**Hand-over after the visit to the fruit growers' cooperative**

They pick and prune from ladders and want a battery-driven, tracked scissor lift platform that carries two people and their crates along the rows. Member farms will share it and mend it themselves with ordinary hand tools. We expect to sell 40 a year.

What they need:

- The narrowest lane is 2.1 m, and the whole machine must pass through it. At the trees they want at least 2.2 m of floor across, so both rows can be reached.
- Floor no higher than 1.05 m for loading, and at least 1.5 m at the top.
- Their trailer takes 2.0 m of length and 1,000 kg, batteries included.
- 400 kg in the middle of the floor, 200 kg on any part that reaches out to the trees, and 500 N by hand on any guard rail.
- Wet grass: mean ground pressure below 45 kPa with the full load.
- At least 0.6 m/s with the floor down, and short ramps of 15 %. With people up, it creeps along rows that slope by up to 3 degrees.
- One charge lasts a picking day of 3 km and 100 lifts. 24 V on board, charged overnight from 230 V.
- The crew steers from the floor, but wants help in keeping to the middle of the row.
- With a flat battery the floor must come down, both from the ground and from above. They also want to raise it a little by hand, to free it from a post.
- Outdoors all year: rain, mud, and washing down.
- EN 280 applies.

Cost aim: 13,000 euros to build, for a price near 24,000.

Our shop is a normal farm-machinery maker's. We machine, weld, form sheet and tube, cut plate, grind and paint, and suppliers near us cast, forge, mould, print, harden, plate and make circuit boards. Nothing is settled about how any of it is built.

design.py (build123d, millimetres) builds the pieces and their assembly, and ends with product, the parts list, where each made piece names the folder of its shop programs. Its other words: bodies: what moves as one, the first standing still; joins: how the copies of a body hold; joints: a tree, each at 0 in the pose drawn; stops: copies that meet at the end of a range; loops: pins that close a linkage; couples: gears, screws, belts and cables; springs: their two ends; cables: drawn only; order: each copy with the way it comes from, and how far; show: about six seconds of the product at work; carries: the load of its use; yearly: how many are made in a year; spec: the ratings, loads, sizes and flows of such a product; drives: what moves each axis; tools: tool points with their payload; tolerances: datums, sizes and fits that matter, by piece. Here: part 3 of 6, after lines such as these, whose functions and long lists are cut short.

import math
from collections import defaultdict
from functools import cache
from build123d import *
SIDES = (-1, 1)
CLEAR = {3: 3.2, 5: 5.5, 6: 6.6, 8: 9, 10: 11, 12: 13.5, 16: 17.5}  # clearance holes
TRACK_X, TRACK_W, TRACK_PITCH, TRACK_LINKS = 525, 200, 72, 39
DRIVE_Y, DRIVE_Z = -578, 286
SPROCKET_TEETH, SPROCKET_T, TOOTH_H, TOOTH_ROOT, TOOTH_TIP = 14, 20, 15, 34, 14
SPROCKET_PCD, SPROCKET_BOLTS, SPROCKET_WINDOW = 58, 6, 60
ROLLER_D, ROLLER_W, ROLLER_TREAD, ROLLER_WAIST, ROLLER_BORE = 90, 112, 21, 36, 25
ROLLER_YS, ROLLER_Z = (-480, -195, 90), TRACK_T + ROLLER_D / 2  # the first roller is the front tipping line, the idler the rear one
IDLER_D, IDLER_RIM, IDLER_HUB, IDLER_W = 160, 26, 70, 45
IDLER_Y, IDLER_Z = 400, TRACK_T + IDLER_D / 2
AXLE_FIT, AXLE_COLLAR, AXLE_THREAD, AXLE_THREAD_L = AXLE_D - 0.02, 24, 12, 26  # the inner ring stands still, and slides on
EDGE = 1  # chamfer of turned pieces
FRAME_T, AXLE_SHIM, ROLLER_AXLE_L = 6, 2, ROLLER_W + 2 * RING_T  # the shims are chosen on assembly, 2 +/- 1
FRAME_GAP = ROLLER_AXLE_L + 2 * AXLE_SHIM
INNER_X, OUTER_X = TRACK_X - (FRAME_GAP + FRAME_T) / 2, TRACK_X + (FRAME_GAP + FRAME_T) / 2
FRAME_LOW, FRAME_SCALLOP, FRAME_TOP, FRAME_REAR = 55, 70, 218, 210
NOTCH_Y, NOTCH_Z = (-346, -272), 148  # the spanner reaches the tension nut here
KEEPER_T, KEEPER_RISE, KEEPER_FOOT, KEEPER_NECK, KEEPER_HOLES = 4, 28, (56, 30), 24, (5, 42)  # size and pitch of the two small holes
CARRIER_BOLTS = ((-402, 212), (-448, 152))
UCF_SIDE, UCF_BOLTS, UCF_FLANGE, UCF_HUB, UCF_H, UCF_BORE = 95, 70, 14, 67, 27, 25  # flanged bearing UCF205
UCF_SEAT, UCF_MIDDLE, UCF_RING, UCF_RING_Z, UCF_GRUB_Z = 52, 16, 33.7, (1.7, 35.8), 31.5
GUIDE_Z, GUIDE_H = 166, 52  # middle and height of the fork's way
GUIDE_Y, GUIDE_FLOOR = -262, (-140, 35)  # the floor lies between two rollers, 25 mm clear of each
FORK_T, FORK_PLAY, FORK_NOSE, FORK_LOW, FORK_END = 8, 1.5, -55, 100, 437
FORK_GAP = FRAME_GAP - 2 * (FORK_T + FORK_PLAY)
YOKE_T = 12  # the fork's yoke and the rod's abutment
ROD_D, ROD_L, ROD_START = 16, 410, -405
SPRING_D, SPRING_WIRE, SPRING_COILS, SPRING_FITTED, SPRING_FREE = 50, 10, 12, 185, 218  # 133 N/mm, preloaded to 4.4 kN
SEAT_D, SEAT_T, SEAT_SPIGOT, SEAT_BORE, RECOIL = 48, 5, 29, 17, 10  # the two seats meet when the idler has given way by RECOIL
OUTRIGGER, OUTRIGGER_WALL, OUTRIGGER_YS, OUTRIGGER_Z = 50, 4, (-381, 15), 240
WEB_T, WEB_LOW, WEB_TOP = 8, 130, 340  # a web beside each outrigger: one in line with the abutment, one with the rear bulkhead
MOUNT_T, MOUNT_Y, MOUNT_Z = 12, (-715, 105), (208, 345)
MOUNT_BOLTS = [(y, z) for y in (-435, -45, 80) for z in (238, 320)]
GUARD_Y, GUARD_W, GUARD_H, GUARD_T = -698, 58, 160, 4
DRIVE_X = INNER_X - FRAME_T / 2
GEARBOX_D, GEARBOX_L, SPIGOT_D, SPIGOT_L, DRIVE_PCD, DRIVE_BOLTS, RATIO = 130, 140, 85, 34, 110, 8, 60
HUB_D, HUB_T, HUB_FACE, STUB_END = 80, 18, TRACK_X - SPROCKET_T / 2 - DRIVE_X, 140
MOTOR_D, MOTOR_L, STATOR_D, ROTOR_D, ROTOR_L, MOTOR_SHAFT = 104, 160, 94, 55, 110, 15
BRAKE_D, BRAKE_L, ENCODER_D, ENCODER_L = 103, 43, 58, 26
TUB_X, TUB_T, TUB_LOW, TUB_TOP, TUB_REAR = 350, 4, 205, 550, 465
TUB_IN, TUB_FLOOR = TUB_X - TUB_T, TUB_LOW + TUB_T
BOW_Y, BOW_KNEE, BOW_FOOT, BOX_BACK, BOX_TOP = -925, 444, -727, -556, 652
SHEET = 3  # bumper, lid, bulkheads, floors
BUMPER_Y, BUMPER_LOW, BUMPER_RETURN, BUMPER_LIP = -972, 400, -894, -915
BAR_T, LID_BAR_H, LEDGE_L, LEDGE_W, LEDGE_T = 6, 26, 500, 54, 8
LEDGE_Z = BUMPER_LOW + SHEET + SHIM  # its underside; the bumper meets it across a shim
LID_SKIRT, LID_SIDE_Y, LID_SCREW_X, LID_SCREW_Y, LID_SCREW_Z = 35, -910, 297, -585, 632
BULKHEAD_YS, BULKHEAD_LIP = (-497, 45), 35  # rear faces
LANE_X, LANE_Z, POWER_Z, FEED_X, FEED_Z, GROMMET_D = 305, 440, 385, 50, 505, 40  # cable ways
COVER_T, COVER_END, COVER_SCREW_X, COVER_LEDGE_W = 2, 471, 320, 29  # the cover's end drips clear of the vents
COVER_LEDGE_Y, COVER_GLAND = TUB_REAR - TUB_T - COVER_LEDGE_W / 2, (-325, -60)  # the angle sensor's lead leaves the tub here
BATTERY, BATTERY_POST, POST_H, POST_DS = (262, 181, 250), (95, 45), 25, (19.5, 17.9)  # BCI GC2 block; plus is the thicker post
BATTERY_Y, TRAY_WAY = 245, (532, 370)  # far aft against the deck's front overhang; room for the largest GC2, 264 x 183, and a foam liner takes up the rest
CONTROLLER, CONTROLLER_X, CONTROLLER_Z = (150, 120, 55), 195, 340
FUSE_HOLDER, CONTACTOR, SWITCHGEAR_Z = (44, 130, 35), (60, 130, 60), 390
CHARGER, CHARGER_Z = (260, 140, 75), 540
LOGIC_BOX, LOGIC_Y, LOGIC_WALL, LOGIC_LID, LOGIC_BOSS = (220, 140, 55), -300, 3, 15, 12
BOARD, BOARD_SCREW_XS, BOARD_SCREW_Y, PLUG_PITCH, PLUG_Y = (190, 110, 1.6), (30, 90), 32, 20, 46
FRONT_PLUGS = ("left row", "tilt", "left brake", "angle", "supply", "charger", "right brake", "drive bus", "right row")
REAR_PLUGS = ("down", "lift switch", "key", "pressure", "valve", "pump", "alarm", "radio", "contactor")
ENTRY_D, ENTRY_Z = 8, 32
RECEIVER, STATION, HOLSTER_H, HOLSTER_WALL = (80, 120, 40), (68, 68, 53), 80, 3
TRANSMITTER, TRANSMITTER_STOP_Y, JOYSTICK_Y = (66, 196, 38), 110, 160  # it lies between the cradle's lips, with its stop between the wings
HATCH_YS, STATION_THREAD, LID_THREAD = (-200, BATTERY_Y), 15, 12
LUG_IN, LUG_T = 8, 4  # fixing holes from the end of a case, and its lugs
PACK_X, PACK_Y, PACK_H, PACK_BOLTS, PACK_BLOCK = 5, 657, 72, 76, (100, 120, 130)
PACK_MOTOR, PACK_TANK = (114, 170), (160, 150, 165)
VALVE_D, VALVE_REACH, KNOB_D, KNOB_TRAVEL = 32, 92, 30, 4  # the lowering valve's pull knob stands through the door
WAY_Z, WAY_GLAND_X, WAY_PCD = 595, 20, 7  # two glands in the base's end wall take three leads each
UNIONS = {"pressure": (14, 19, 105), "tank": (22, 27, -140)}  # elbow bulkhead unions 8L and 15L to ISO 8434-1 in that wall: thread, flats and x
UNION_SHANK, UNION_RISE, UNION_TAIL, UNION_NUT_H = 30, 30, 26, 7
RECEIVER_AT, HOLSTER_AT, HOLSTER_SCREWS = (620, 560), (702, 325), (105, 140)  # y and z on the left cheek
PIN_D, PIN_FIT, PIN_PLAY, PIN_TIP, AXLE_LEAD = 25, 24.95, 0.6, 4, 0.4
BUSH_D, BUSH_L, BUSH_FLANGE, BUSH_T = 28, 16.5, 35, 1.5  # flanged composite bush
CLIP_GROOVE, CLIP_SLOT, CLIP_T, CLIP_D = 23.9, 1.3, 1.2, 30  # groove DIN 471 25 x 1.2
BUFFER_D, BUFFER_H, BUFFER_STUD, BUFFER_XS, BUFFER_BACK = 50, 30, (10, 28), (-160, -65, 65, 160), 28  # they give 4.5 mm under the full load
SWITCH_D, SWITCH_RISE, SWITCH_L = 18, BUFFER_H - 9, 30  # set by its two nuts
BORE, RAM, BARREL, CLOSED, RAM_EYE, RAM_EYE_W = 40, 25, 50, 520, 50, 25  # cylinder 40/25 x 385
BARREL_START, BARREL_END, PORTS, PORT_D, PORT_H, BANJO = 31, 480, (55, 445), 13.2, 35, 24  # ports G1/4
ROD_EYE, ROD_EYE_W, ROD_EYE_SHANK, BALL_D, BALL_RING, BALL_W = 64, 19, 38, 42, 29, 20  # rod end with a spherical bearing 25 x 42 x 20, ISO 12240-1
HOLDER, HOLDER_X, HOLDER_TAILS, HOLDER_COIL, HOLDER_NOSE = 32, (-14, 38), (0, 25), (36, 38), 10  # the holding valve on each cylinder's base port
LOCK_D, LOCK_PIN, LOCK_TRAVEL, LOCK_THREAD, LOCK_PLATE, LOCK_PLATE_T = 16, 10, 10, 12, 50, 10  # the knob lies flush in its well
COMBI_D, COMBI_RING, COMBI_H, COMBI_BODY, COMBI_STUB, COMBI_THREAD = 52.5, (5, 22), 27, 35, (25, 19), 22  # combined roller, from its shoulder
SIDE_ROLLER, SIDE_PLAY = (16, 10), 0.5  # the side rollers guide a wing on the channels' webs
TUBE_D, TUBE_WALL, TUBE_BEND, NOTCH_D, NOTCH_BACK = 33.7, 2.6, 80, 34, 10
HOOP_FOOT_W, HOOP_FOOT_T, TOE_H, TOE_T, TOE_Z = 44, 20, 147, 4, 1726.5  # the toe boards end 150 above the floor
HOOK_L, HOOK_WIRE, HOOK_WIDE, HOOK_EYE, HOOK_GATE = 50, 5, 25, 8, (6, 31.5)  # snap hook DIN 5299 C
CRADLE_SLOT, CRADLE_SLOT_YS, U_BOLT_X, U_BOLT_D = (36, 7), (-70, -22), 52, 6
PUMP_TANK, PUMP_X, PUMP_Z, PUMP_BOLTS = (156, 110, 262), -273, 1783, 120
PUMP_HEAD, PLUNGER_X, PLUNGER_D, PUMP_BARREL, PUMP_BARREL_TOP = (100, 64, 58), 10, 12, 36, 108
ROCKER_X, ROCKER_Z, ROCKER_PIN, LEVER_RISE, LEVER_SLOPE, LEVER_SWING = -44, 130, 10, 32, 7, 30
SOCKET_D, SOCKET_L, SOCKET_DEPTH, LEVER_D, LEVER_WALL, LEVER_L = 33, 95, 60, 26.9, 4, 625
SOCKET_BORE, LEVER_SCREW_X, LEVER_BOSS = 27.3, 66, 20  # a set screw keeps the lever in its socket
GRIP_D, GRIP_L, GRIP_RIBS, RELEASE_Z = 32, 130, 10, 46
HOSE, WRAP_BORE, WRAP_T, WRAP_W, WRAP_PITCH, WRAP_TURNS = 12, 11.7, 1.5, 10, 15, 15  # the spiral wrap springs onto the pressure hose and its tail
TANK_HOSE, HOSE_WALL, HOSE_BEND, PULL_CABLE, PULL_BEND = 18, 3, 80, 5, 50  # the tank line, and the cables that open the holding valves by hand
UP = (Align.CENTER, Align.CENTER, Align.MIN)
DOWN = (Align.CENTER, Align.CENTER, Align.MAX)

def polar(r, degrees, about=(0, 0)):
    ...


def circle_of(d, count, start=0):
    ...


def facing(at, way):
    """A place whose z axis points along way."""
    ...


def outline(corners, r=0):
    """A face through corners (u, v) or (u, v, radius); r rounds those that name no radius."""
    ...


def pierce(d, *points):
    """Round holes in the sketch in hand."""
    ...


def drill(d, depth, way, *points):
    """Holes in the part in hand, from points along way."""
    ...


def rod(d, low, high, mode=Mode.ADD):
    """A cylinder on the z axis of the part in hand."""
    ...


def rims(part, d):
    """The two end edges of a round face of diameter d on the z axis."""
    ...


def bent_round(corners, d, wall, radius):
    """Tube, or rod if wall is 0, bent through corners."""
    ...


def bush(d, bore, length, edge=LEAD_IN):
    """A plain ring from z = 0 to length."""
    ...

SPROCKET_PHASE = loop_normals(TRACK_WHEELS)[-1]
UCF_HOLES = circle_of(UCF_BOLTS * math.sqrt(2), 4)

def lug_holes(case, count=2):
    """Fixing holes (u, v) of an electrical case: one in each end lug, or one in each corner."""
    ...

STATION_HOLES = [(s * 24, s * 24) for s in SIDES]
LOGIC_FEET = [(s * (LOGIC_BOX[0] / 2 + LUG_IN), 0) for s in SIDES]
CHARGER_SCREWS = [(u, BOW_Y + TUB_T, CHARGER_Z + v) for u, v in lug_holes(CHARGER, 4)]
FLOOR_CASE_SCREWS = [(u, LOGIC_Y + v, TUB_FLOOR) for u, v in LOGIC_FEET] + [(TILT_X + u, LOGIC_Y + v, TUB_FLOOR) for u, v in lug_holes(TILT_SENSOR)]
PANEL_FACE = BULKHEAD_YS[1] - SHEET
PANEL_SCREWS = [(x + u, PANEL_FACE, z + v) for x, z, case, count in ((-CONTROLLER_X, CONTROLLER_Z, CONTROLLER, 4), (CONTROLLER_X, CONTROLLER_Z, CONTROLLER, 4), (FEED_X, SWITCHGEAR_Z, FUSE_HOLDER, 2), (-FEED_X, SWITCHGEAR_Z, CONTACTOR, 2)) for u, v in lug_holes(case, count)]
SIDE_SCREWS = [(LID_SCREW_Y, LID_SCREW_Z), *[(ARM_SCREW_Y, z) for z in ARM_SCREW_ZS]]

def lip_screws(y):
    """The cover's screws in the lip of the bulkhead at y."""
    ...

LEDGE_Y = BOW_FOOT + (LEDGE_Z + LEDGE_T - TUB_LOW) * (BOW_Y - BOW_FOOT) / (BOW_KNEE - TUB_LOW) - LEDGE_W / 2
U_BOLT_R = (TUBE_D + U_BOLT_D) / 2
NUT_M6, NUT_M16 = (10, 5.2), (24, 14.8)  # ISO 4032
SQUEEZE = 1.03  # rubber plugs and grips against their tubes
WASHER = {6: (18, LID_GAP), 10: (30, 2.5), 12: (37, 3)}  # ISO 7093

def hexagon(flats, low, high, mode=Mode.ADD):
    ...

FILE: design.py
SIDE_ROLLER_AT = facing((0, 0, COMBI_H - SIDE_ROLLER[0] / 2), (0, 1, 0))


@cache
def make_wing_roller_body():
    """A combined roller's shoulder lies on z = 0, and it runs along x."""
    d, w = SIDE_ROLLER
    with BuildPart() as body:
        rod(COMBI_STUB[0] - 0.05, -COMBI_STUB[1], 0)
        chamfer(rims(body, COMBI_STUB[0] - 0.05)[0], EDGE)
        rod(COMBI_BODY, 0, COMBI_H - 2)
        drill(AXLE_THREAD, COMBI_THREAD, (0, 0, 1), (0, 0, -COMBI_STUB[1]))
        with Locations(SIDE_ROLLER_AT):
            Box(d + 2, d + 2, w + 0.2, mode=Mode.SUBTRACT)
            Cylinder(3, w + 1)
    return body.part


@cache
def make_wing_roller_ring():
    with BuildPart() as ring:
        rod(COMBI_D, *COMBI_RING)
        chamfer(rims(ring, COMBI_D), EDGE)
        rod(COMBI_BODY + 0.06, *COMBI_RING, Mode.SUBTRACT)
    return ring.part


@cache
def make_side_roller():
    return bush(SIDE_ROLLER[0], 6.06, SIDE_ROLLER[1])


@cache
def make_pivot_bush():
    with BuildPart() as part:
        rod(BUSH_D, BUSH_T - BUSH_L, 0)
        rod(BUSH_FLANGE, 0, BUSH_T)
        chamfer(rims(part, BUSH_D)[0], 0.4)
        rod(PIN_D, -BUSH_L, BUSH_T, Mode.SUBTRACT)
    return part.part


@cache
def make_plain_bush(length):
    return bush(BUSH_D, PIN_D, length, 0.3)


@cache
def make_retaining_ring():
    return bush(CLIP_D, CLIP_GROOVE, CLIP_T, 0)


@cache
def make_outboard_housing():
    with BuildPart() as housing:
        with BuildSketch():
            RectangleRounded(UCF_SIDE, UCF_SIDE, (UCF_SIDE - UCF_BOLTS) / 2)
            pierce(12, *circle_of(UCF_BOLTS * math.sqrt(2), 4, 45))
        extrude(amount=UCF_FLANGE)
        with Locations((0, 0, UCF_FLANGE)):
            Cone(UCF_HUB / 2, UCF_HUB / 2 - 2, UCF_H - UCF_FLANGE, align=UP)
        with Locations(facing((0, 0, UCF_H - 5.5), (0, -1, 0))):
            Cylinder(3, UCF_HUB / 2 + 8, align=UP)  # grease nipple
        with Locations((0, 0, UCF_MIDDLE)):
            Sphere(UCF_SEAT / 2 + 0.05, mode=Mode.SUBTRACT)
        rod(UCF_SIDE - 15, 0, 5, Mode.SUBTRACT)
    return housing.part


@cache
def make_outboard_insert():
    with BuildPart() as ring:
        rod(UCF_SEAT, UCF_MIDDLE - 8.5, UCF_MIDDLE + 8.5)
        with Locations((0, 0, UCF_MIDDLE)):
            Sphere(UCF_SEAT / 2 - 0.01, mode=Mode.INTERSECT)
        rod(UCF_RING + 0.1, 0, UCF_H, Mode.SUBTRACT)
    return ring.part


GRUB_WAYS = [(*polar(1, angle), 0) for angle in (15, 135)]


@cache
def make_outboard_ring():
    with BuildPart() as ring:
        rod(UCF_RING, *UCF_RING_Z)
        rod(UCF_BORE, *UCF_RING_Z, Mode.SUBTRACT)
        for way in GRUB_WAYS:
            drill(6, UCF_RING, way, (0, 0, UCF_GRUB_Z))
    return ring.part


@cache
def make_set_screw(d, length):
    with BuildPart() as screw:
        rod(d, -length, 0)
        chamfer(rims(screw, d)[0], 1)
        hexagon(d / 2, -2, 0, Mode.SUBTRACT)
    return screw.part


@cache
def make_grommet(hole, bore, lip, panel):
    with BuildPart() as ring:
        rod(lip, -2.5, panel + 2.5)
        rod(lip, 0, panel, Mode.SUBTRACT)
        rod(hole, 0, panel)
        rod(bore, -2.5, panel + 2.5, Mode.SUBTRACT)
    return ring.part


@cache
def make_buffer():
    with BuildPart() as buffer:
        rod(BUFFER_D, 2, BUFFER_H)
        fillet(rims(buffer, BUFFER_D)[1], 4)
    return buffer.part


@cache
def make_buffer_stud():
    with BuildPart() as stud:
        rod(BUFFER_D, 0, 2)
        rod(BUFFER_STUD[0], -BUFFER_STUD[1], 0)
    return stud.part


@cache
def make_tube_plug():
    with BuildPart() as plug:
        rod(TUBE_D, 0, 5)
        fillet(rims(plug, TUBE_D)[1], 3)
        rod(SQUEEZE * (TUBE_D - 2 * TUBE_WALL), -14, 0)
        rod(TUBE_D - 2 * TUBE_WALL - 4, -14, 2, Mode.SUBTRACT)
    return plug.part


HOOK_SMALL, HOOK_BIG = (HOOK_EYE + HOOK_WIRE) / 2, (HOOK_WIDE - HOOK_WIRE) / 2  # radii of the two ends, to the wire's middle
HOOK_CENTRE = (HOOK_SMALL - HOOK_BIG, HOOK_L - 1.5 * HOOK_WIRE - HOOK_BIG)  # of the wide end


@cache
def make_snap_hook():
    """It lies in y = 0; the strap bears in its narrow end at the origin."""
    turn = 180 + 2 * math.degrees(math.atan2(HOOK_BIG - HOOK_SMALL, HOOK_CENTRE[1] - HOOK_EYE / 2))
    with BuildPart() as hook:
        with BuildLine(Plane.XZ) as path:
            Line((HOOK_SMALL, HOOK_GATE[1]), (HOOK_SMALL, HOOK_CENTRE[1]))
            wide = CenterArc(HOOK_CENTRE, HOOK_BIG, 0, turn)
            narrow = CenterArc((0, HOOK_EYE / 2), HOOK_SMALL, turn, 360 - turn)
            Line(wide @ 1, narrow @ 0)
            Line(narrow @ 1, (HOOK_SMALL, HOOK_GATE[0]))
        with BuildSketch(Plane((HOOK_SMALL, 0, HOOK_GATE[1]))):
            Circle(HOOK_WIRE / 2)
        sweep(path=path.wire())
    return hook.part


@cache
def make_snap_hook_gate():
    with BuildPart() as gate:
        with Locations((HOOK_SMALL, 0, HOOK_GATE[0])):
            Cylinder(HOOK_WIRE / 2, HOOK_GATE[1] - HOOK_GATE[0], align=UP)
    return gate.part


U_BOLT_TOP = TUBE_D / 2 + 13

@cache
def make_u_bolt():
    with BuildPart() as bolt:
        with BuildLine(Plane.YZ) as path:
            Line((-U_BOLT_R, U_BOLT_TOP), (-U_BOLT_R, 0))
            CenterArc((0, 0), U_BOLT_R, 180, 180)
            Line((U_BOLT_R, 0), (U_BOLT_R, U_BOLT_TOP))
        with BuildSketch(Plane((0, -U_BOLT_R, U_BOLT_TOP))):
            Circle(U_BOLT_D / 2)
        sweep(path=path.wire())
    return bolt.part


@cache
def make_lock_body():
    with BuildPart() as body:
        rod(LOCK_D, -LOCK_THREAD, 0)
        hexagon(19, 0, 6)
        rod(LOCK_PIN + 0.06, -LOCK_THREAD, 6, Mode.SUBTRACT)
    return body.part


@cache
def make_lock_pin():
    """Pulled and given a quarter turn, it rests out, and leaves both hands for the wing; the turn is left out."""
    with BuildPart() as plunger:
        rod(LOCK_PIN, -LOCK_THREAD - LOCK_TRAVEL, 7)
        chamfer(rims(plunger, LOCK_PIN)[0], 0.8)
        with BuildSketch(Plane.XZ):
            add(outline([(0, 6.3), (9.6, 6.3), (9.6, 14, 3), (16, 18, 2), (14, 25, 3), (0, 25)]))
        revolve(axis=Axis.Z)
    return plunger.part


# ---- wheel drive
MOTOR_END, GEAR_ROOM, OUTPUT_D, TAPER_D, TAPER_W = -GEARBOX_L - MOTOR_L, (-128, -45), 35, 72, 18
ROTOR_Z = -GEARBOX_L - (MOTOR_L + ROTOR_L) / 2
MOTOR_BEARING_D, MOTOR_BEARING_W = 35, 11
MOTOR_PLUG, BRAKE_PLUG = (0, MOTOR_D / 2 + 11, MOTOR_END + 25), (0, BRAKE_D / 2 + 8, MOTOR_END - 28)


@cache
def make_gearbox_housing():
    with BuildPart() as housing:
        rod(GEARBOX_D, -GEARBOX_L, 0)
        rod(SPIGOT_D, 0, SPIGOT_L)
        chamfer([*rims(housing, GEARBOX_D), rims(housing, SPIGOT_D)[1]], EDGE)
        rod(GEARBOX_D - 24, *GEAR_ROOM, Mode.SUBTRACT)
        rod(TAPER_D, GEAR_ROOM[1], SPIGOT_L, Mode.SUBTRACT)
        rod(MOTOR_SHAFT + 17, -GEARBOX_L, 0, Mode.SUBTRACT)
        drill(10, 22, (0, 0, -1), *[(*p, 0) for p in circle_of(DRIVE_PCD, DRIVE_BOLTS)])
    return housing.part


@cache
def make_gearbox_output():
    with BuildPart() as output:
        rod(GEARBOX_D - 30, GEAR_ROOM[0] + 2, GEAR_ROOM[1] - 1)  # planets and their carriers
        rod(MOTOR_SHAFT + 16, GEAR_ROOM[0], GEAR_ROOM[0] + 28, Mode.SUBTRACT)
        rod(OUTPUT_D, GEAR_ROOM[1] - 1, HUB_FACE - HUB_T)
        rod(HUB_D, HUB_FACE - HUB_T, HUB_FACE)
        rod(UCF_BORE - 0.02, HUB_FACE, STUB_END)
        chamfer(rims(output, UCF_BORE - 0.02)[1], EDGE)
        drill(10, HUB_T, (0, 0, -1), *[(*p, HUB_FACE) for p in circle_of(SPROCKET_PCD, SPROCKET_BOLTS)])
    return output.part


@cache
def make_gearbox_sun():
    with BuildPart() as sun:
        rod(MOTOR_SHAFT + 15, -GEARBOX_L + 2, GEAR_ROOM[0] + 27)
        rod(MOTOR_SHAFT, -GEARBOX_L, GEAR_ROOM[0] + 20, Mode.SUBTRACT)
    return sun.part


@cache
def make_gearbox_bearing():
    return bush(TAPER_D, OUTPUT_D + 0.06, TAPER_W)


@cache
def make_gearbox_seal():
    return bush(TAPER_D, OUTPUT_D + 0.06, 10, 0)


@cache
def make_motor_case():
    with BuildPart() as case:
        rod(GEARBOX_D - 2, -GEARBOX_L - 12, -GEARBOX_L)
        rod(MOTOR_D, MOTOR_END, -GEARBOX_L)
        with Locations((0, MOTOR_PLUG[1] - 8, MOTOR_PLUG[2])):
            Box(26, 16, 34)
        rod(STATOR_D, MOTOR_END + 14, -GEARBOX_L - 14, Mode.SUBTRACT)
        rod(MOTOR_BEARING_D, MOTOR_END, -GEARBOX_L, Mode.SUBTRACT)
    return case.part


@cache
def make_motor_stator():
    with BuildPart() as stator:
        rod(STATOR_D, ROTOR_Z, ROTOR_Z + ROTOR_L)
        rod(STATOR_D - 8, ROTOR_Z - 9, ROTOR_Z + ROTOR_L + 9)  # end windings
        rod(ROTOR_D + 1, ROTOR_Z - 9, ROTOR_Z + ROTOR_L + 9, Mode.SUBTRACT)
    return stator.part


@cache
def make_motor_rotor():
    with BuildPart() as rotor:
        rod(ROTOR_D, ROTOR_Z, ROTOR_Z + ROTOR_L)
        rod(MOTOR_SHAFT, MOTOR_END - BRAKE_L - 12, GEAR_ROOM[0] + 20)
    return rotor.part


@cache
def make_motor_bearing():
    return bush(MOTOR_BEARING_D, MOTOR_SHAFT + 0.06, MOTOR_BEARING_W, 0)


@cache
def make_brake_body():
    with BuildPart() as body:
        rod(BRAKE_D, MOTOR_END - BRAKE_L, MOTOR_END)
        chamfer(rims(body, BRAKE_D)[0], EDGE)
        with Locations((0, BRAKE_PLUG[1] - 6, BRAKE_PLUG[2])):
            Box(14, 12, 16)
        rod(BRAKE_D - 20, MOTOR_END - 7.4, MOTOR_END, Mode.SUBTRACT)
        rod(31, MOTOR_END - BRAKE_L, MOTOR_END, Mode.SUBTRACT)
    return body.part


@cache
def make_brake_disc():
    with BuildPart() as disc:
        rod(BRAKE_D - 24, MOTOR_END - 7.2, MOTOR_END - 0.2)
        rod(30, MOTOR_END - 20, MOTOR_END - 0.2)
        rod(MOTOR_SHAFT, MOTOR_END - 20, MOTOR_END, Mode.SUBTRACT)
    return disc.part


@cache
def make_motor_encoder():
    with BuildPart() as encoder:
        rod(ENCODER_D, MOTOR_END - BRAKE_L - ENCODER_L, MOTOR_END - BRAKE_L)
        fillet(rims(encoder, ENCODER_D)[0], 4)
        rod(MOTOR_SHAFT + 2, MOTOR_END - BRAKE_L - 14, MOTOR_END - BRAKE_L, Mode.SUBTRACT)
    return encoder.part


# ---- hydraulics; a cylinder lies along z, its pins along x, and its ports face -y
PISTON_L, GLAND_L, BORE_START, RAM_NECK, BANJO_TAIL, PORT_THREAD = 22, 30, 40, 39, 20, 11
ACROSS = facing((0, 0, 0), (1, 0, 0))


@cache
def make_cylinder_barrel():
    with BuildPart() as barrel:
        rod(BARREL, BARREL_START, BARREL_END)
        chamfer(rims(barrel, BARREL), 2)
        rod(BARREL + 3, BARREL_END - 16, BARREL_END - 3)  # gland ring
        with Locations(ACROSS):
            Cylinder(RAM_EYE / 2, RAM_EYE_W)
        Box(RAM_EYE_W, RAM_EYE - 14, BARREL_START, align=UP)
        with Locations(*[facing((0, 0, z), (0, -1, 0)) for z in PORTS]):
            Cylinder(PORT_D / 2 + 4, PORT_H, align=UP)
        rod(BORE, BORE_START, BARREL_END - GLAND_L, Mode.SUBTRACT)
        rod(RAM + 0.1, BORE_START, BARREL_END, Mode.SUBTRACT)
        drill(PORT_D, 12, (0, 1, 0), *[(0, -PORT_H, z) for z in PORTS])
        drill(6, PORT_H, (0, 1, 0), *[(0, -PORT_H, z) for z in PORTS])
        drill(BUSH_D, RAM_EYE_W, (1, 0, 0), (-RAM_EYE_W / 2, 0, 0))
    return barrel.part


@cache
def make_cylinder_rod():
    tail = BORE_START + 1 - CLOSED
    with BuildPart() as ram:
        rod(BORE - 0.1, tail, tail + PISTON_L)
        rod(RAM, tail, -RAM_NECK)
    return ram.part


@cache
def make_cylinder_eye():
    with BuildPart() as eye:
        with Locations(ACROSS):
            Cylinder(ROD_EYE / 2, ROD_EYE_W)
        fillet(eye.edges().filter_by(GeomType.CIRCLE), 3)
        with BuildSketch(Plane.XZ):
            add(outline([(0, -RAM_NECK), (ROD_EYE_SHANK / 2 - 2, -RAM_NECK), (ROD_EYE_SHANK / 2, 2 - RAM_NECK), (ROD_EYE_SHANK / 2, 2 - ROD_EYE / 2), (ROD_EYE_W / 2 - 1, -BALL_D / 2 - 1), (0, -BALL_D / 2 - 1)]))
        revolve(axis=Axis.Z)
        drill(BALL_D, ROD_EYE_W, (1, 0, 0), (-ROD_EYE_W / 2, 0, 0))
    return eye.part


@cache
def make_eye_bearing():
    """Outer ring and ball as one."""
    with BuildPart() as bearing:
        rod(BALL_D, 2 - BALL_W / 2, BALL_W / 2 - 2)
        rod(BALL_RING, -BALL_W / 2, BALL_W / 2)
        rod(PIN_D, -BALL_W / 2, BALL_W / 2, Mode.SUBTRACT)
    return bearing.part


def hose_tail(hose, length, way, at):
    """The seat for a hose's swivel nut on the part in hand, with its bore."""
    with Locations(facing(at, way)):
        Cylinder(hose / 2 + 1, length, align=UP)
    drill(hose - 2 * HOSE_WALL, length, way, at)


@cache
def make_banjo(tee=False):
    """The cross hose leaves it along x; the tank line runs through the tee along y."""
    middle = (0, 0, BANJO / 2)
    with BuildPart() as banjo:
        rod(PORT_D, -PORT_THREAD, 0)
        rod(BANJO, 0, BANJO)
        hexagon(19, BANJO, BANJO + 7)
        if tee:
            hose_tail(TANK_HOSE, 2 * BANJO_TAIL, (0, 1, 0), (0, -BANJO_TAIL, BANJO / 2))
        hose_tail(HOSE, BANJO_TAIL - 7, (1, 0, 0), Vector(middle) + Vector(7, 0, 0))
        drill(HOSE - 2 * HOSE_WALL, BANJO_TAIL, (1, 0, 0), middle)
        rod(7, -PORT_THREAD, BANJO / 2 + 4, Mode.SUBTRACT)
    return banjo.part


HOLDER_END, HOLDER_TAIL = HOLDER_X[1] + HOLDER_COIL[1], HOLDER / 2 + 18


@cache
def make_holding_valve():
    """Oil passes freely into the cylinder, and out only while the coil has current or the cable is pulled.

    Its hollow bolt lies on z and goes in from either side; the cartridge lies along x, and both hoses leave along y. The seat and its drillings are left out.
    """
    with BuildPart() as valve:
        with Locations((sum(HOLDER_X) / 2, 0)):
            Box(HOLDER_X[1] - HOLDER_X[0], HOLDER, HOLDER)
        for x in HOLDER_TAILS:
            hose_tail(HOSE, HOLDER_TAIL - HOLDER / 2, (0, 1, 0), (x, HOLDER / 2, 0))
        rod(PORT_D + 0.2, -HOLDER / 2, HOLDER / 2, Mode.SUBTRACT)
    return valve.part


@cache
def make_valve_coil():
    """The pull cable's sleeve seats on its nose."""
    with BuildPart() as coil:
        rod(HOLDER_COIL[0], 0, HOLDER_COIL[1])
        fillet(rims(coil, HOLDER_COIL[0])[1], 2)
        hexagon(12, HOLDER_COIL[1], HOLDER_COIL[1] + HOLDER_NOSE)
    return coil.part


@cache
def make_valve_bolt():
    with BuildPart() as bolt:
        rod(PORT_D, -PORT_THREAD, HOLDER)
        hexagon(19, HOLDER, HOLDER + 7)
        rod(7, -PORT_THREAD, HOLDER / 2 + 4, Mode.SUBTRACT)
    return bolt.part


@cache
def make_union(name):
    """Its shoulder seats on z = 0, and its elbow points along x; each end takes a made-up hose."""
    thread, flats, _ = UNIONS[name]
    bore = (HOSE if name == "pressure" else TANK_HOSE) - 2 * HOSE_WALL
    with BuildPart() as union:
        rod(thread, -UNION_SHANK, UNION_RISE + thread / 2 + 1)
        hexagon(flats, 0, 6)
        with Locations(facing((0, 0, UNION_RISE), (1, 0, 0))):
            Cylinder(thread / 2 - 0.5, UNION_TAIL, align=UP)
        rod(bore + 0.5, -UNION_SHANK, UNION_RISE + bore / 2 + 1, Mode.SUBTRACT)
        drill(bore, UNION_TAIL, (1, 0, 0), (0, 0, UNION_RISE))
    return union.part


PUMP_BOLT_Z, PLUNGER_SEAT = TOE_Z - PUMP_Z, 40
ROCKER = Pos(ROCKER_X, 0, ROCKER_Z) * Rot(0, LEVER_SLOPE, 0)
PLUNGER_PIN = (PLUNGER_X - ROCKER_X, 8)  # along and above the rocker, from its pivot
PLUNGER_AT = (ROCKER * Pos(PLUNGER_PIN[0], 0, PLUNGER_PIN[1])).position
PUMP_PORT, PUMP_DRAIN = (PLUNGER_X + 20, -PUMP_TANK[1] / 2 - 12, 26), (42, -30, -PUMP_TANK[2] - 14)
PUMP_OUTLET = (*PUMP_PORT[:2], -55)
LEVER_SCREW = Vector(LEVER_SCREW_X, 0, LEVER_RISE)
SOCKET = ROCKER * facing((-12, 0, LEVER_RISE), (1, 0, 0))


@cache
def make_pump_tank():
    with BuildPart() as tank:
        with BuildSketch():
            RectangleRounded(*PUMP_TANK[:2], 6)
        extrude(amount=-PUMP_TANK[2])
        with BuildSketch(Plane.XY.offset(-4)):
            with Locations((0, -7)):
                RectangleRounded(PUMP_TANK[0] - 4, PUMP_TANK[1] - 18, 4)
        extrude(amount=6 - PUMP_TANK[2], mode=Mode.SUBTRACT)
        drill(10, 15, (0, -1, 0), *[(s * PUMP_BOLTS / 2, PUMP_TANK[1] / 2, PUMP_BOLT_Z) for s in SIDES])
        hose_tail(TANK_HOSE, 2 - PUMP_TANK[2] - PUMP_DRAIN[2], (0, 0, 1), PUMP_DRAIN)
    return tank.part


@cache
def make_pump_head():
    with BuildPart() as head:
        with Locations((PLUNGER_X, 0)):
            Box(PUMP_HEAD[0] - 34, *PUMP_HEAD[1:], align=UP)
            Cylinder(PUMP_BARREL / 2, PUMP_BARREL_TOP, align=UP)
        with Locations((-6, 0)):
            Box(PUMP_HEAD[0], PUMP_HEAD[1], 22, align=UP)
        with Locations((ROCKER_X, -PUMP_HEAD[1] / 2 + 4, 22)):
            Cylinder(13, 26, align=UP)  # filler cap
        drill(PLUNGER_D + 0.1, PUMP_BARREL_TOP - PLUNGER_SEAT, (0, 0, -1), (PLUNGER_X, 0, PUMP_BARREL_TOP))
        drill(12.1, 16, (-1, 0, 0), (PLUNGER_X + PUMP_HEAD[0] / 2 - 17, 0, RELEASE_Z))
    return head.part


@cache
def make_pump_link():
    with BuildPart() as link:
        with BuildSketch(Plane.XZ):
            add(outline([(ROCKER_X - 11, 22), (ROCKER_X + 11, 22), (ROCKER_X + 11, ROCKER_Z + 11, 10), (ROCKER_X - 11, ROCKER_Z + 11, 10)]))
        extrude(amount=6, both=True)
        with Locations(facing((ROCKER_X, 0, ROCKER_Z), (0, 1, 0))):
            Cylinder(ROCKER_PIN / 2, 28)
    return link.part


@cache
def make_pump_elbow():
    with BuildPart() as elbow:
        add(bent_round([(PUMP_PORT[0], -PUMP_HEAD[1] / 2, PUMP_PORT[2]), PUMP_PORT, (*PUMP_PORT[:2], -25)], 16, 5, 12))
        with Locations(PUMP_OUTLET):  # hose tail
            Cylinder(HOSE / 2, -25 - PUMP_OUTLET[2], align=UP)
            Cylinder(3, -25 - PUMP_OUTLET[2], align=UP, mode=Mode.SUBTRACT)
    return elbow.part


@cache
def make_pump_plunger():
    with BuildPart() as plunger:
        with Locations((PLUNGER_X, 0, PLUNGER_SEAT)):
            Cylinder(PLUNGER_D / 2, PLUNGER_AT.Z - PLUNGER_SEAT - 15, align=UP)
        with BuildSketch(Plane.XZ):
            with Locations((PLUNGER_X - 4, PLUNGER_AT.Z - 4)):
                RectangleRounded(34, 26, 12)
            with Locations((PLUNGER_X - 4, PLUNGER_AT.Z)):
                SlotOverall(25, ROCKER_PIN + 0.2, mode=Mode.SUBTRACT)
        extrude(amount=6, both=True)
    return plunger.part


@cache
def make_pump_rocker():
    """Its origin is its pivot, and the lever runs along +x."""
    with BuildPart() as rocker:
        with BuildSketch(Plane.XZ.offset(6.3), Plane.XZ.offset(-11.3)):
            add(outline([(-11, -11, 10), (PLUNGER_PIN[0] + 11, -4, 10), (PLUNGER_PIN[0] + 11, LEVER_RISE), (-11, LEVER_RISE)]))
            pierce(ROCKER_PIN + 0.1, (0, 0))
        extrude(amount=5)
        with Locations(facing((PLUNGER_PIN[0], 0, PLUNGER_PIN[1]), (0, 1, 0))):
            Cylinder(ROCKER_PIN / 2, 22)
        with Locations(facing((-12, 0, LEVER_RISE), (1, 0, 0))):
            Cylinder(SOCKET_D / 2, SOCKET_L, align=UP)
        with Locations(facing(LEVER_SCREW, (0, 1, 0))):
            Cylinder(7, LEVER_BOSS, align=UP)
        with Locations((PLUNGER_PIN[0], 0, LEVER_RISE - SOCKET_D / 2)):
            Box(70, 12.6, 4, mode=Mode.SUBTRACT)
        drill(SOCKET_BORE, SOCKET_DEPTH, (-1, 0, 0), (SOCKET_L - 12, 0, LEVER_RISE))
        drill(6, LEVER_BOSS, (0, 1, 0), LEVER_SCREW)
    return rocker.part


@cache
def make_release_lever():
    """Its stem lies along x, and the handle is cranked toward the deck; the valve's own spring shuts it when the hand lets go."""
    return bent_round([(-14, 0, 0), (30, 0, 0), (62, 55, 0)], 12, 0, 12)


@cache
def make_lever_grip():
    with BuildPart() as grip:
        rod(GRIP_D, 4 - GRIP_L, 4)
        fillet(rims(grip, GRIP_D)[1], 6)
        with Locations(*[(0, 0, -GRIP_L * (k + 1) / (GRIP_RIBS + 1)) for k in range(GRIP_RIBS)]):
            Torus(GRIP_D / 2 + 1.5, 2.5, mode=Mode.SUBTRACT)
        rod(LEVER_D / SQUEEZE, -GRIP_L, 0, Mode.SUBTRACT)
    return grip.part


PACK_P, PACK_T = (5, 48, PACK_BLOCK[2] + 22), (35, 48, PACK_BLOCK[2] + 22)  # pressure and tank ports
PACK_COIL, PACK_SENSOR = (-27, -35, PACK_BLOCK[2] + 50), (28, -42, PACK_BLOCK[2] + 45)
PACK_PULLS = {s: (PACK_X - s * WAY_GLAND_X, 8, PACK_BLOCK[2] + 15) for s in SIDES}  # the knob's lever draws the two pull cables here
PACK_POSTS = [(PACK_BLOCK[0] / 2 + x, -25, PACK_H + PACK_MOTOR[0] / 2 + 40) for x in (50, 75, 100)]  # relay coil, plus, minus
VALVE_AT = facing((0, -VALVE_REACH, PACK_H), (0, -1, 0))


@cache
def make_pack_manifold():
    with BuildPart() as block:
        Box(*PACK_BLOCK, align=UP)
        for (x, y, top), d in ((PACK_P, 19), (PACK_T, 22), (PACK_COIL, 36), (PACK_SENSOR, 22), *[(p, 10) for p in PACK_PULLS.values()]):
            with Locations((x, y)):
                Cylinder(d / 2, top, align=UP)
        with Locations(VALVE_AT):
            Cylinder(VALVE_D / 2, VALVE_REACH, align=DOWN)
            Cylinder(4.03, 20, align=DOWN, mode=Mode.SUBTRACT)
        drill(HOSE - 2 * HOSE_WALL, 40, (0, 0, -1), PACK_P)
        drill(TANK_HOSE - 2 * HOSE_WALL, 40, (0, 0, -1), PACK_T)
        drill(10, 20, (0, 0, 1), *[(s * PACK_BOLTS / 2, 0, 0) for s in SIDES])
    return block.part


@cache
def make_lowering_knob():
    """Pulled against its spring, it opens the lowering valve, and by their cables both holding valves, without current."""
    with BuildPart() as knob:
        rod(KNOB_D, 12, 24)
        fillet(rims(knob, KNOB_D), 3)
        rod(8, -20, 12)
    return knob.part


@cache
def make_pack_motor():
    with BuildPart() as motor:
        with Locations(facing((PACK_BLOCK[0] / 2, 0, PACK_H), (1, 0, 0))):
            Cylinder(PACK_MOTOR[0] / 2, PACK_MOTOR[1], align=UP)
        fillet(motor.edges().group_by(Axis.X)[-1], 10)
        with Locations((*PACK_POSTS[1][:2], PACK_POSTS[1][2] - 12)):
            Box(76, 44, 42, align=DOWN)  # starter relay
        with Locations(*PACK_POSTS):
            Cylinder(4, 12, align=DOWN)
    return motor.part


@cache
def make_pack_tank():
    w, d, h = PACK_TANK
    middle = (-(PACK_BLOCK[0] + w) / 2, 0, 5 + h / 2)
    with BuildPart() as tank:
        with Locations(middle):
            Box(w, d, h)
        fillet(tank.edges().filter_by(Axis.X), 15)
        with Locations((middle[0], -d / 4, middle[2])):
            Cylinder(18, h / 2 + 16, align=UP)  # bleed plug; the tank runs full, and has no breather
        with BuildSketch(Plane.YZ.offset(middle[0])):
            with Locations(middle[1:]):
                RectangleRounded(d - 4, h - 4, 13)
        extrude(amount=w / 2 - 2, both=True, mode=Mode.SUBTRACT)
    return tank.part


# ---- electrics
PLUS, MINUS = 0, 1


def battery_post(pole):
    return SIDES[pole] * BATTERY_POST[0], -SIDES[pole] * BATTERY_POST[1]


@cache
def make_battery():
    w, d, h = BATTERY
    with BuildPart() as block:
        with BuildSketch():
            RectangleRounded(w, d, 8)
        extrude(amount=h)
        for pole in (PLUS, MINUS):
            with Locations((*battery_post(pole), h)):
                Cylinder(POST_DS[pole] / 2, POST_H, align=UP)
        with Locations(*[(k * 60, 0, h) for k in (-1, 0, 1)]):
            Cylinder(15, 12, align=UP)  # cell caps
    return block.part


@cache
def make_case(size, holes=2, posts=(), screw=6):
    """An electrical unit on a lugged base at z = 0, with terminal posts (u, v) on its face."""
    w, h, depth = size
    inset = (4 * LUG_IN, 0) if w > h else (0, 4 * LUG_IN)
    with BuildPart() as case:
        with BuildSketch():
            RectangleRounded(w, h, 4)
            pierce(CLEAR[screw], *lug_holes(size, holes))
        extrude(amount=LUG_T)
        with BuildSketch():
            RectangleRounded(w - inset[0], h - inset[1], 5)
        extrude(amount=depth)
        for u, v in posts:
            with Locations((u, v, depth)):
                Cylinder(4, 12, align=UP)
    return case.part


CONTROLLER_POSTS = ((-42, -35), (-14, -35), (14, -35), (42, -35), (0, 35))  # plus, minus, motor, encoder, bus
SWITCHGEAR_POSTS = ((0, 32), (0, -32), (-14, 0), (14, 0))  # in, out, and two small tags
CHARGER_POSTS = ((-60, 0), (30, 0), (-30, 0), (60, 0))  # plus, minus, interlock, mains


def plug_at(name):
    """Where a plug stands on the logic board."""
    row, side = (FRONT_PLUGS, -1) if name in FRONT_PLUGS else (REAR_PLUGS, 1)
    return (row.index(name) - (len(row) - 1) / 2) * PLUG_PITCH, side * PLUG_Y


BOARD_SCREWS = [(a * x, b * BOARD_SCREW_Y) for x in BOARD_SCREW_XS for a in SIDES for b in SIDES]
LID_POSTS = [(a * (LOGIC_BOX[0] / 2 - 7), b * (LOGIC_BOX[1] / 2 - 7)) for a in SIDES for b in SIDES]


@cache
def make_logic_box():
    w, d, h = LOGIC_BOX
    with BuildPart() as box:
        with BuildSketch():
            RectangleRounded(w + 4 * LUG_IN, 40, 6)
            pierce(CLEAR[6], *LOGIC_FEET)
        extrude(amount=LUG_T)
        with BuildSketch():
            RectangleRounded(w, d, 7)
        extrude(amount=h)
        with BuildSketch(Plane.XY.offset(LOGIC_WALL)):
            RectangleRounded(w - 2 * LOGIC_WALL, d - 2 * LOGIC_WALL, 4)
            pierce(12, *LID_POSTS)
        extrude(amount=h, mode=Mode.SUBTRACT)
        with Locations(*BOARD_SCREWS):
            Cylinder(3.5, LOGIC_BOSS, align=UP)
        drill(3, 8, (0, 0, -1), *[(*p, LOGIC_BOSS) for p in BOARD_SCREWS])
        drill(3, LID_THREAD, (0, 0, -1), *[(*p, h) for p in LID_POSTS])
        for u, v in map(plug_at, FRONT_PLUGS + REAR_PLUGS):  # membrane entries
            drill(ENTRY_D, d / 2, (0, math.copysign(1, v), 0), (u, 0, ENTRY_Z))
    return box.part


@cache
def make_logic_lid():
    w, d, _ = LOGIC_BOX
    with BuildPart() as lid:
        with BuildSketch():
            RectangleRounded(w, d, 7)
        extrude(amount=LOGIC_LID)
        with BuildSketch():
            RectangleRounded(w - 2 * LOGIC_WALL, d - 2 * LOGIC_WALL, 4)
            pierce(12, *LID_POSTS)
        extrude(amount=LOGIC_LID - LOGIC_WALL, mode=Mode.SUBTRACT)
        drill(CLEAR[3], LOGIC_LID, (0, 0, 1), *[(*p, 0) for p in LID_POSTS])
    return lid.part


@cache
def make_logic_board():
    with BuildPart() as board:
        with BuildSketch():
            Rectangle(*BOARD[:2])
            pierce(CLEAR[3], *BOARD_SCREWS)
        extrude(amount=BOARD[2])
    return board.part


@cache
def make_stop_box():
    with BuildPart() as box:
        with BuildSketch():
            RectangleRounded(*STATION[:2], 5)
        extrude(amount=STATION[2])
        fillet(box.edges().group_by(Axis.Z)[-1], 2)
        rod(29.5, STATION[2], STATION[2] + 11)
        drill(5, STATION_THREAD, (0, 0, 1), *[(*p, 0) for p in STATION_HOLES])
    return box.part


@cache
def make_stop_head():
    with BuildPart() as head:
        rod(40, STATION[2] + 20, STATION[2] + 39)
        fillet(rims(head, 40)[1], 9)
        rod(18, STATION[2] + 11, STATION[2] + 20)
    return head.part


TRANSMITTER_STOP = Pos(0, TRANSMITTER_STOP_Y, TRANSMITTER[2])


@cache
def make_transmitter():
    """It stands on y = 0 with its back on z = 0, and fits the cradle on the deck's rail."""
    w, h, depth = TRANSMITTER
    with BuildPart() as case:
        Box(w, h, depth, align=(Align.CENTER, Align.MIN, Align.MIN))
        fillet(case.edges(), 6)
        with Locations((0, JOYSTICK_Y, depth)):
            Cone(15, 6, 12, align=UP)
            Cylinder(5, 32, align=UP)
    return case.part


@cache
def make_transmitter_stop():
    with BuildPart() as button:
        rod(KNOB_D, 8, 20)
        fillet(rims(button, KNOB_D)[1], 5)
        rod(16, 0, 8)
    return button.part


HOLSTER_BACK = LUG_T + 5  # the transmitter stands clear of the screws' heads


@cache
def make_holster():
    w, depth = TRANSMITTER[0] + 0.6, TRANSMITTER[2] + 0.6
    with BuildPart() as holster:
        Box(w + 2 * HOLSTER_WALL, HOLSTER_SCREWS[1] + 12, LUG_T, align=(Align.CENTER, Align.MIN, Align.MIN))
        Box(w + 2 * HOLSTER_WALL, HOLSTER_H, HOLSTER_BACK + depth + HOLSTER_WALL, align=(Align.CENTER, Align.MIN, Align.MIN))
        with Locations((0, HOLSTER_WALL, HOLSTER_BACK - 0.3)):
            Box(w, HOLSTER_H, depth, align=(Align.CENTER, Align.MIN, Align.MIN), mode=Mode.SUBTRACT)
        drill(CLEAR[6], LUG_T, (0, 0, 1), *[(0, v, 0) for v in HOLSTER_SCREWS])
        drill(10, HOLSTER_WALL, (0, 1, 0), (0, 0, HOLSTER_BACK + depth / 2))  # drain
    return holster.part


PANEL_THREAD, PANEL_DEPTH = 22, 45


@cache
def make_panel_device(collar, handle):
    """A 22 mm device: its collar seats on z = 0, with a key, wing or cap (w, d, h) on it."""
    with BuildPart() as device:
        rod(PANEL_THREAD, -16, 0)
        rod(PANEL_THREAD - 3, -PANEL_DEPTH, 0)
        rod(collar, 0, 10)
        with BuildSketch(Plane.XY.offset(10)):
            RectangleRounded(*handle[:2], 0.45 * min(handle[:2]))
        extrude(amount=handle[2])
    return device.part


@cache
def make_down_switch():
    with BuildPart() as switch:
        rod(SWITCH_D, -SWITCH_L, SWITCH_RISE - 8)
        rod(SWITCH_D - 1.5, 0, SWITCH_RISE)  # the sensing cap stands free of metal
    return switch.part


@cache
def make_barrel_sensor(d, length, collar):
    """A threaded sensor: its shoulder seats on z = 0, and its face stands collar above."""
    with BuildPart() as sensor:
        rod(d, -length, 0)
        rod(d + 6, 0, collar)
        chamfer(rims(sensor, d + 6)[1], EDGE)
    return sensor.part


# ================================================================ putting it together
X, Y, Z = Vector(1, 0, 0), Vector(0, 1, 0), Vector(0, 0, 1)
HAND = {-1: "left", 1: "right"}
TURN = {-1: Rot(0, 0, 180), 1: Rot(0, 0, 0)}  # the deck's two ends and two wings are alike
THREAD_LOCK, NYLON_PATCH = ", thread lock", ", nylon patch"  # a patch to DIN 267-28 spares the plastic cases, and holds again after a cover has been off
LOCKED = {("Cap screw", 10): THREAD_LOCK, ("Cap screw", 6): THREAD_LOCK, ("Set screw", 6): THREAD_LOCK, ("Button screw", 5): NYLON_PATCH, ("Button screw", 6): NYLON_PATCH}  # the flange bolts and nuts are serrated
PLACES, BODIES, JOINS, JOINTS, COUPLES, LOOPS, STOPS, SPRINGS, ORDER = defaultdict(list), defaultdict(list), [], [], [], [], [], [], []


def xyz(point):
    return [round(c, 4) for c in Vector(point)]


def on(place, *point):
    """A point of a placed piece."""
    return (place * Pos(*point)).position


def frame(at, x, z):
    return Location(Plane(at, x_dir=x, z_dir=z))


def put(body, piece, *places):
    """Stands copies of a piece on a body, and gives their names."""
    copies = [f"{piece}-{len(PLACES[piece]) + k + 1}" for k in range(len(places))]
    PLACES[piece] += places
    BODIES[body] += copies
    return copies


def placed(piece, shape):
    return [place * shape for place in PLACES[piece]]


def moved(copies, *path):
    return {"put": copies, "path": [xyz(move) for move in path]}


def step(copies, way=None, travel=None, beyond=()):
    """Copies come in from travel along way; beyond are the moves that lead out from there."""
    if beyond:
        return moved(copies, way * travel, *beyond)
    return {"put": copies, "from": xyz(way), "travel": travel} if way is not None else {"put": copies}


def fix(kind, copies, way, travel, *onto):
    """The step that brings copies in and joins them to what is there."""
    JOINS.extend([copy, other, kind] for copy in copies for others in onto for other in others)
    return step(copies, way, travel)


def group(name, steps):
    """Builds a unit aside, and gives the name by which it is put in."""
    ORDER.append({"group": name, "steps": steps})
    return [f"@{name}"]


def hinge(name, parent, at, axis=X, body=None, **more):
    JOINTS.append({"name": name, "type": "hinge", "on": parent, "moves": body or name, "at": xyz(at), "axis": xyz(axis), **more})


def slide(name, parent, at, axis, span, body=None, **more):
    JOINTS.append({"name": name, "type": "slide", "on": parent, "moves": body or name, "at": xyz(at), "axis": xyz(axis), "range": span, **more})


def screws(body, kind, d, length, way, *points, beyond=()):
    return step(put(body, f"{kind} M{d}x{length}" + LOCKED.get((kind, d), ""), *[facing(p, tuple(way)) for p in points]), way, length + 2, beyond)


def nuts(body, d, way, *points, kind="Flange nut", travel=25, beyond=(), locked=False):
    return step(put(body, f"{kind} M{d}" + THREAD_LOCK * locked, *[facing(p, tuple(way)) for p in points]), way, travel, beyond)


def bolted(body, d, length, grip, way, *points, beyond=()):
    """Through bolts whose heads seat at points, with their nuts."""
    return [screws(body, "Flange bolt", d, length, way, *points), nuts(body, d, -way, *[Vector(p) - way * grip for p in points], travel=length - grip + 2, beyond=beyond)]


def clinched(sheet, *rows, way=None, travel=None):
    """A sheet with self-clinching nuts pressed into it beforehand; a row is the side on which they stand, and their points."""
    presses = [fix("press", put("chassis", "Clinch nut M6", *[facing(p, tuple(side)) for p in points]), side, 10, sheet) for side, points in rows]
    return step(group(f"{sheet[0]} with nuts", [step(sheet), *presses]), way, travel)


def sealed(cover, seal, way):
    """A cover with foam tape stuck on it beforehand, on the side toward way."""
    return group(f"{cover[0]} with seal", [step(cover), fix("glue", seal, way, 10, cover)])


def rivets(body, kind, points):
    return step(put(body, f"{kind} rivet", *map(Pos, points)), Z, 22)


# ---------------------------------------------------------------- track units
def running_wheel(name, parent, wheel, shaft, spacer, at, width):
    """A roller or idler on two ball bearings, with its fixed axle."""
    hub, fixed = put(name, wheel, facing(at, tuple(X))), put(parent, shaft, facing(at, tuple(X)))
    steps = [step(hub), step(fixed, X, 130)]
    for e in SIDES:
        face = at + X * (e * width / 2)
        outer, inner = put(name, "Wheel bearing outer ring", facing(face, (-e, 0, 0))), put(parent, "Wheel bearing inner ring", facing(face, (-e, 0, 0)))
        JOINS.append([*outer, *hub, "press"])
        steps += [step(outer + inner, X * e, 50), step(put(parent, spacer, facing(face, (e, 0, 0))), X * e, 35)]
    hinge(name, parent, at)
    return group(name, steps), hub


def drive_place(s):
    return frame((s * DRIVE_X, DRIVE_Y, DRIVE_Z), Y * s, X * s)


def wheel_drive(s):
    side, at = HAND[s], drive_place(s)
    fixed = [c for piece in ("Gearbox housing", "Motor case", "Motor stator", "Motor brake", "Motor encoder") for c in put("chassis", piece, at)]
    fixed += put("chassis", "Gearbox bearing", at * Pos(0, 0, GEAR_ROOM[1] + 2), at * Pos(0, 0, SPIGOT_L - TAPER_W - 12))
    fixed += put("chassis", "Gearbox seal", at * Pos(0, 0, SPIGOT_L - 10))
    fixed += put("chassis", "Motor bearing", at * Pos(0, 0, MOTOR_END + 2), at * Pos(0, 0, -GEARBOX_L - MOTOR_BEARING_W - 2))
    output = put(f"{side} sprocket", "Gearbox output", at)
    sun, rotor, disc = (put(f"{side} rotor", piece, at) for piece in ("Gearbox sun", "Motor rotor", "Brake disc"))
    for body in ("sprocket", "rotor"):
        hinge(f"{side} {body}", "chassis", at.position)
    COUPLES.append({"follows": f"{side} rotor", "drive": f"{side} sprocket", "ratio": RATIO, "between": sun + output, "unit": True})
    return step(fixed + output + sun + rotor + disc, X * -s, 260)


def track_frame(s):
    middle, out = s * TRACK_X, X * s
    inner, outer = put("chassis", "Inner plate", Pos(s * INNER_X, 0, 0)), put("chassis", "Outer plate", Pos(s * OUTER_X, 0, 0))
    floor = put("chassis", "Guide floor", Pos(middle, sum(GUIDE_FLOOR) / 2, GUIDE_Z - (GUIDE_H + FRAME_T) / 2))
    roof = put("chassis", "Guide roof", Pos(middle, (GUIDE_Y + FRAME_REAR) / 2, GUIDE_Z + (GUIDE_H + FRAME_T) / 2))
    abutment = put("chassis", "Abutment", facing((middle, NOTCH_Y[0] - YOKE_T / 2, GUIDE_Z), tuple(Y)))
    outriggers = put("chassis", "Outrigger", *[facing((s * (DRIVE_X + TUB_X + MOUNT_T) / 2, y, OUTRIGGER_Z), tuple(X)) for y in OUTRIGGER_YS])
    webs = put("chassis", "Outrigger web", *[Pos(0, y + (OUTRIGGER + WEB_T) / 2, 0) * TURN[s] for y in OUTRIGGER_YS])
    mount = put("chassis", "Mount plate", Pos(s * (TUB_X + MOUNT_T / 2), 0, 0))
    guard = put("chassis", "Drive guard", facing((s * (TUB_X + MOUNT_T + GUARD_W / 2), GUARD_Y, MOUNT_Z[0] + 3 + GUARD_H / 2), tuple(Y)))
    return group(f"{HAND[s]} track frame", [
        step(inner), fix("weld", floor + roof + abutment, out, 130, inner), fix("weld", outer, out, 20, floor, roof, abutment),
        fix("weld", outriggers, -out, 110, inner), *[fix("weld", [web], Y, 20, inner, [stub]) for web, stub in zip(webs, outriggers)],
        fix("weld", mount, -out, 20, outriggers, webs), fix("weld", guard, -Y, 30, mount)])

def tensioner(s):
    """The idler in its fork, with the rod and the recoil spring."""
    def at(y):
        return Vector(s * TRACK_X, y, GUIDE_Z)

    body, axle_at, spring_start = f"{HAND[s]} fork", Vector(s * TRACK_X, IDLER_Y, IDLER_Z), FORK_NOSE - SEAT_T - SPRING_FITTED
    yoke = put(body, "Fork yoke", facing(at(FORK_NOSE + YOKE_T / 2), tuple(Y)))
    legs = [put(body, "Fork leg", Pos(s * TRACK_X + e * (FORK_GAP + FORK_T) / 2, 0, 0)) for e in SIDES]
    fork = group(body, [step(yoke), *[fix("weld", leg, X * e, 20, yoke) for e, leg in zip(SIDES, legs)]])
    slide(body, "chassis", at(FORK_NOSE), Y, [-RECOIL, 0])
    wheel, idler = running_wheel(f"{HAND[s]} idler", body, "Idler", "Idler axle", "Idler spacer", axle_at, IDLER_W)
    seats = put(body, "Spring seat", facing(at(FORK_NOSE), tuple(-Y))), put("chassis", "Spring seat", facing(at(spring_start - SEAT_T), tuple(Y)))
    spring, keeper = put("chassis", "Recoil spring", facing(at(spring_start), tuple(Y))), nuts("chassis", ROD_D, Y, at(FORK_NOSE + YOKE_T), kind="Nut", travel=55, locked=True)
    SPRINGS.append({"copy": spring[0], "from": ["chassis", xyz(at(spring_start))], "to": [body, xyz(at(FORK_NOSE - SEAT_T))]})
    STOPS.extend([{"joint": body, "at": 0, "between": yoke + keeper["put"]}, {"joint": body, "at": -RECOIL, "between": seats[0] + seats[1]}])
    return group(f"{HAND[s]} tensioner", [
        step(fork), step(wheel, Y, 130),
        *[step(put(body, "Large washer M12", facing(axle_at + X * (e * (FORK_GAP / 2 + FORK_T)), (e, 0, 0))), X * e, 20) for e in SIDES],
        *[screws(body, "Flange bolt", 12, 30, X * e, axle_at + X * (e * (FORK_GAP / 2 + FORK_T + WASHER[12][1]))) for e in SIDES],
        step(put("chassis", "Tension rod", facing(at(ROD_START), tuple(-Y))), -Y, 60), keeper,
        *[step(piece, -Y, ROD_L) for piece in (seats[0], spring, seats[1])],
        nuts("chassis", ROD_D, -Y, at(spring_start - SEAT_T), kind="Nut", travel=ROD_L, locked=True),
        nuts("chassis", ROD_D, -Y, at(NOTCH_Y[0] + NUT_M16[1]), kind="Nut", travel=70)]), idler


def track_unit(s):
    side, out, drive, sprocket_body = HAND[s], X * s, drive_place(s), f"{HAND[s]} sprocket"
    steps, driven = [step(track_frame(s))], []
    for k, y in enumerate(ROLLER_YS, 1):
        roller, hub = running_wheel(f"{side} roller {k}", "chassis", "Track roller", "Roller axle", "Spacer ring", Vector(s * TRACK_X, y, ROLLER_Z), ROLLER_W)
        steps.append(step(roller, -Z, 90))
        driven.append((f"{side} roller {k}", hub))
    for e in SIDES:
        seats = [Vector(s * TRACK_X + e * (FRAME_GAP / 2 + FRAME_T + KEEPER_T), y, ROLLER_Z) for y in ROLLER_YS]
        steps += [step(put("chassis", "Axle shim", *[facing((s * TRACK_X + e * (ROLLER_AXLE_L + AXLE_SHIM) / 2, y, ROLLER_Z), (e, 0, 0)) for y in ROLLER_YS]), -Z, 70),
                  step(put("chassis", "Axle keeper", *[Pos(p - X * (e * KEEPER_T / 2)) for p in seats]), X * e, 20),
                  screws("chassis", "Flange bolt", 12, 30, X * e, *seats), screws("chassis", "Flange bolt", 6, 10, X * e, *[p + Z * KEEPER_RISE for p in seats])]
    fork, idler = tensioner(s)
    hub_face = drive * Pos(0, 0, HUB_FACE)
    sprocket = put(sprocket_body, "Sprocket", hub_face * Rot(0, 0, 90 + s * (SPROCKET_PHASE - 90)))
    turned = PLACES["Sprocket"][-1]
    steps += [step(fork, Y, 620), nuts("chassis", ROD_D, -Y, (s * TRACK_X, NOTCH_Y[0] - YOKE_T, GUIDE_Z), kind="Nut", travel=30), wheel_drive(s),
              screws("chassis", "Cap screw", 10, 25, out, *[on(drive, *p, FRAME_T) for p in circle_of(DRIVE_PCD, DRIVE_BOLTS)]),
              step(sprocket, out, 100), screws(sprocket_body, "Cap screw", 10, 35, out, *[on(turned, *p, SPROCKET_T) for p in circle_of(SPROCKET_PCD, SPROCKET_BOLTS)])]
    PLACES["Gearbox output"][-1] = turned * Pos(0, 0, -HUB_FACE)
    face = s * (OUTER_X + FRAME_T * 1.5)
    unit = facing((face - s * FRAME_T, DRIVE_Y, DRIVE_Z), tuple(-out)) * Rot(0, 0, 45 * s - 90 * (s < 0))
    ring = put("chassis", "Outboard bearing insert", unit) + put(sprocket_body, "Outboard bearing ring", unit)
    carrier = group(f"{side} bearing carrier", [
        step(put("chassis", "Bearing carrier", Pos(s * (OUTER_X + FRAME_T), 0, 0))), step(put("chassis", "Outboard bearing housing", unit) + ring, -out, 20),
        *bolted("chassis", 10, 35, FRAME_T + UCF_FLANGE, out, *[(face, DRIVE_Y + y, DRIVE_Z + z) for y, z in UCF_HOLES])])
    grubs = [screws(sprocket_body, "Set screw", 6, 5, on(unit, *way) - unit.position, on(unit * Pos(0, 0, UCF_GRUB_Z), *Vector(way) * (UCF_BORE / 2 + 5))) for way in GRUB_WAYS]
    track = put("chassis", "Rubber track", Pos(s * TRACK_X, 0, 0))
    steps += [step(carrier, out, 60), *bolted("chassis", 12, 30, 2 * FRAME_T, out, *[(face, y, z) for y, z in CARRIER_BOLTS]), *grubs, {"put": track, "in_place": "wound"}]
    COUPLES.extend({"follows": name, "drive": sprocket_body, "between": wheel + sprocket, "belt": track[0]} for name, wheel in driven + [(f"{side} idler", idler)])
    return [step(group(f"{side} track unit", steps), out, 300), screws("chassis", "Flange bolt", 12, 20, -out, *[(s * TUB_IN, y, z) for y, z in MOUNT_BOLTS])]


# ---------------------------------------------------------------- tub and what it holds
def tub():
    hull, plate = put("chassis", "Hull", Pos()), put("chassis", "Cover ledge", Pos(0, COVER_LEDGE_Y, TUB_TOP - SHEET / 2))
    sides = [put("chassis", "Tub side", Pos(s * (TUB_IN + TUB_T / 2), 0, 0)) for s in SIDES]
    front, rear = put("chassis", "Front bulkhead", Pos()), put("chassis", "Rear bulkhead", Pos())

    def under(points):
        return -Z, [(*p, TUB_TOP - SHEET) for p in points]

    def behind(way, t, points):
        return way, [Vector(p) + way * t for p in points]

    return group("tub", [
        clinched(hull, behind(-Z, TUB_T, FLOOR_CASE_SCREWS), behind(-Y, TUB_T, CHARGER_SCREWS)),
        *[fix("weld", side, X * s, 20, hull) | clinched(side, (X * -s, [(s * TUB_IN, *p) for p in SIDE_SCREWS])) for s, side in zip(SIDES, sides)],
        fix("weld", put("chassis", "Battery tray", Pos(0, BATTERY_Y, TUB_FLOOR)), Z, 450, hull),
        fix("weld", front, Z, 450, hull, *sides) | clinched(front, under(lip_screws(BULKHEAD_YS[0]))),
        fix("weld", rear, Z, 450, hull, *sides) | clinched(rear, under(lip_screws(BULKHEAD_YS[1])), behind(Y, SHEET, PANEL_SCREWS)),
        fix("weld", put("chassis", "Box back", facing((0, BOX_BACK - TUB_T / 2, (TUB_TOP - 10 + BOX_TOP) / 2), tuple(Y))), Z, 120, *sides),
        fix("weld", plate, Z, 110, hull, *sides) | clinched(plate, under([(s * COVER_SCREW_X, COVER_LEDGE_Y) for s in SIDES])),
        fix("weld", put("chassis", "Lid bar", facing((0, BUMPER_Y + SHEET + BAR_T / 2, LID_SCREW_Z), tuple(Y))), -Y, 20, *sides),
        fix("weld", put("chassis", "Bumper ledge", Pos(0, LEDGE_Y, LEDGE_Z + LEDGE_T / 2)), -Y, 80, hull)])


# In the order of the string, plus first; the front two are turned round
BATTERIES = [Pos(a * BATTERY[0] / 2, BATTERY_Y + b * BATTERY[1] / 2, TUB_FLOOR) * TURN[b] for a, b in ((1, -1), (-1, -1), (-1, 1), (1, 1))]
CONTROLLERS = {s: facing((s * CONTROLLER_X, PANEL_FACE, CONTROLLER_Z), tuple(-Y)) for s in SIDES}
CONTACTOR_AT, FUSE_AT = (facing((s * FEED_X, PANEL_FACE, SWITCHGEAR_Z), tuple(-Y)) for s in SIDES)
CHARGER_AT = facing((0, BOW_Y + TUB_T, CHARGER_Z), tuple(Y))
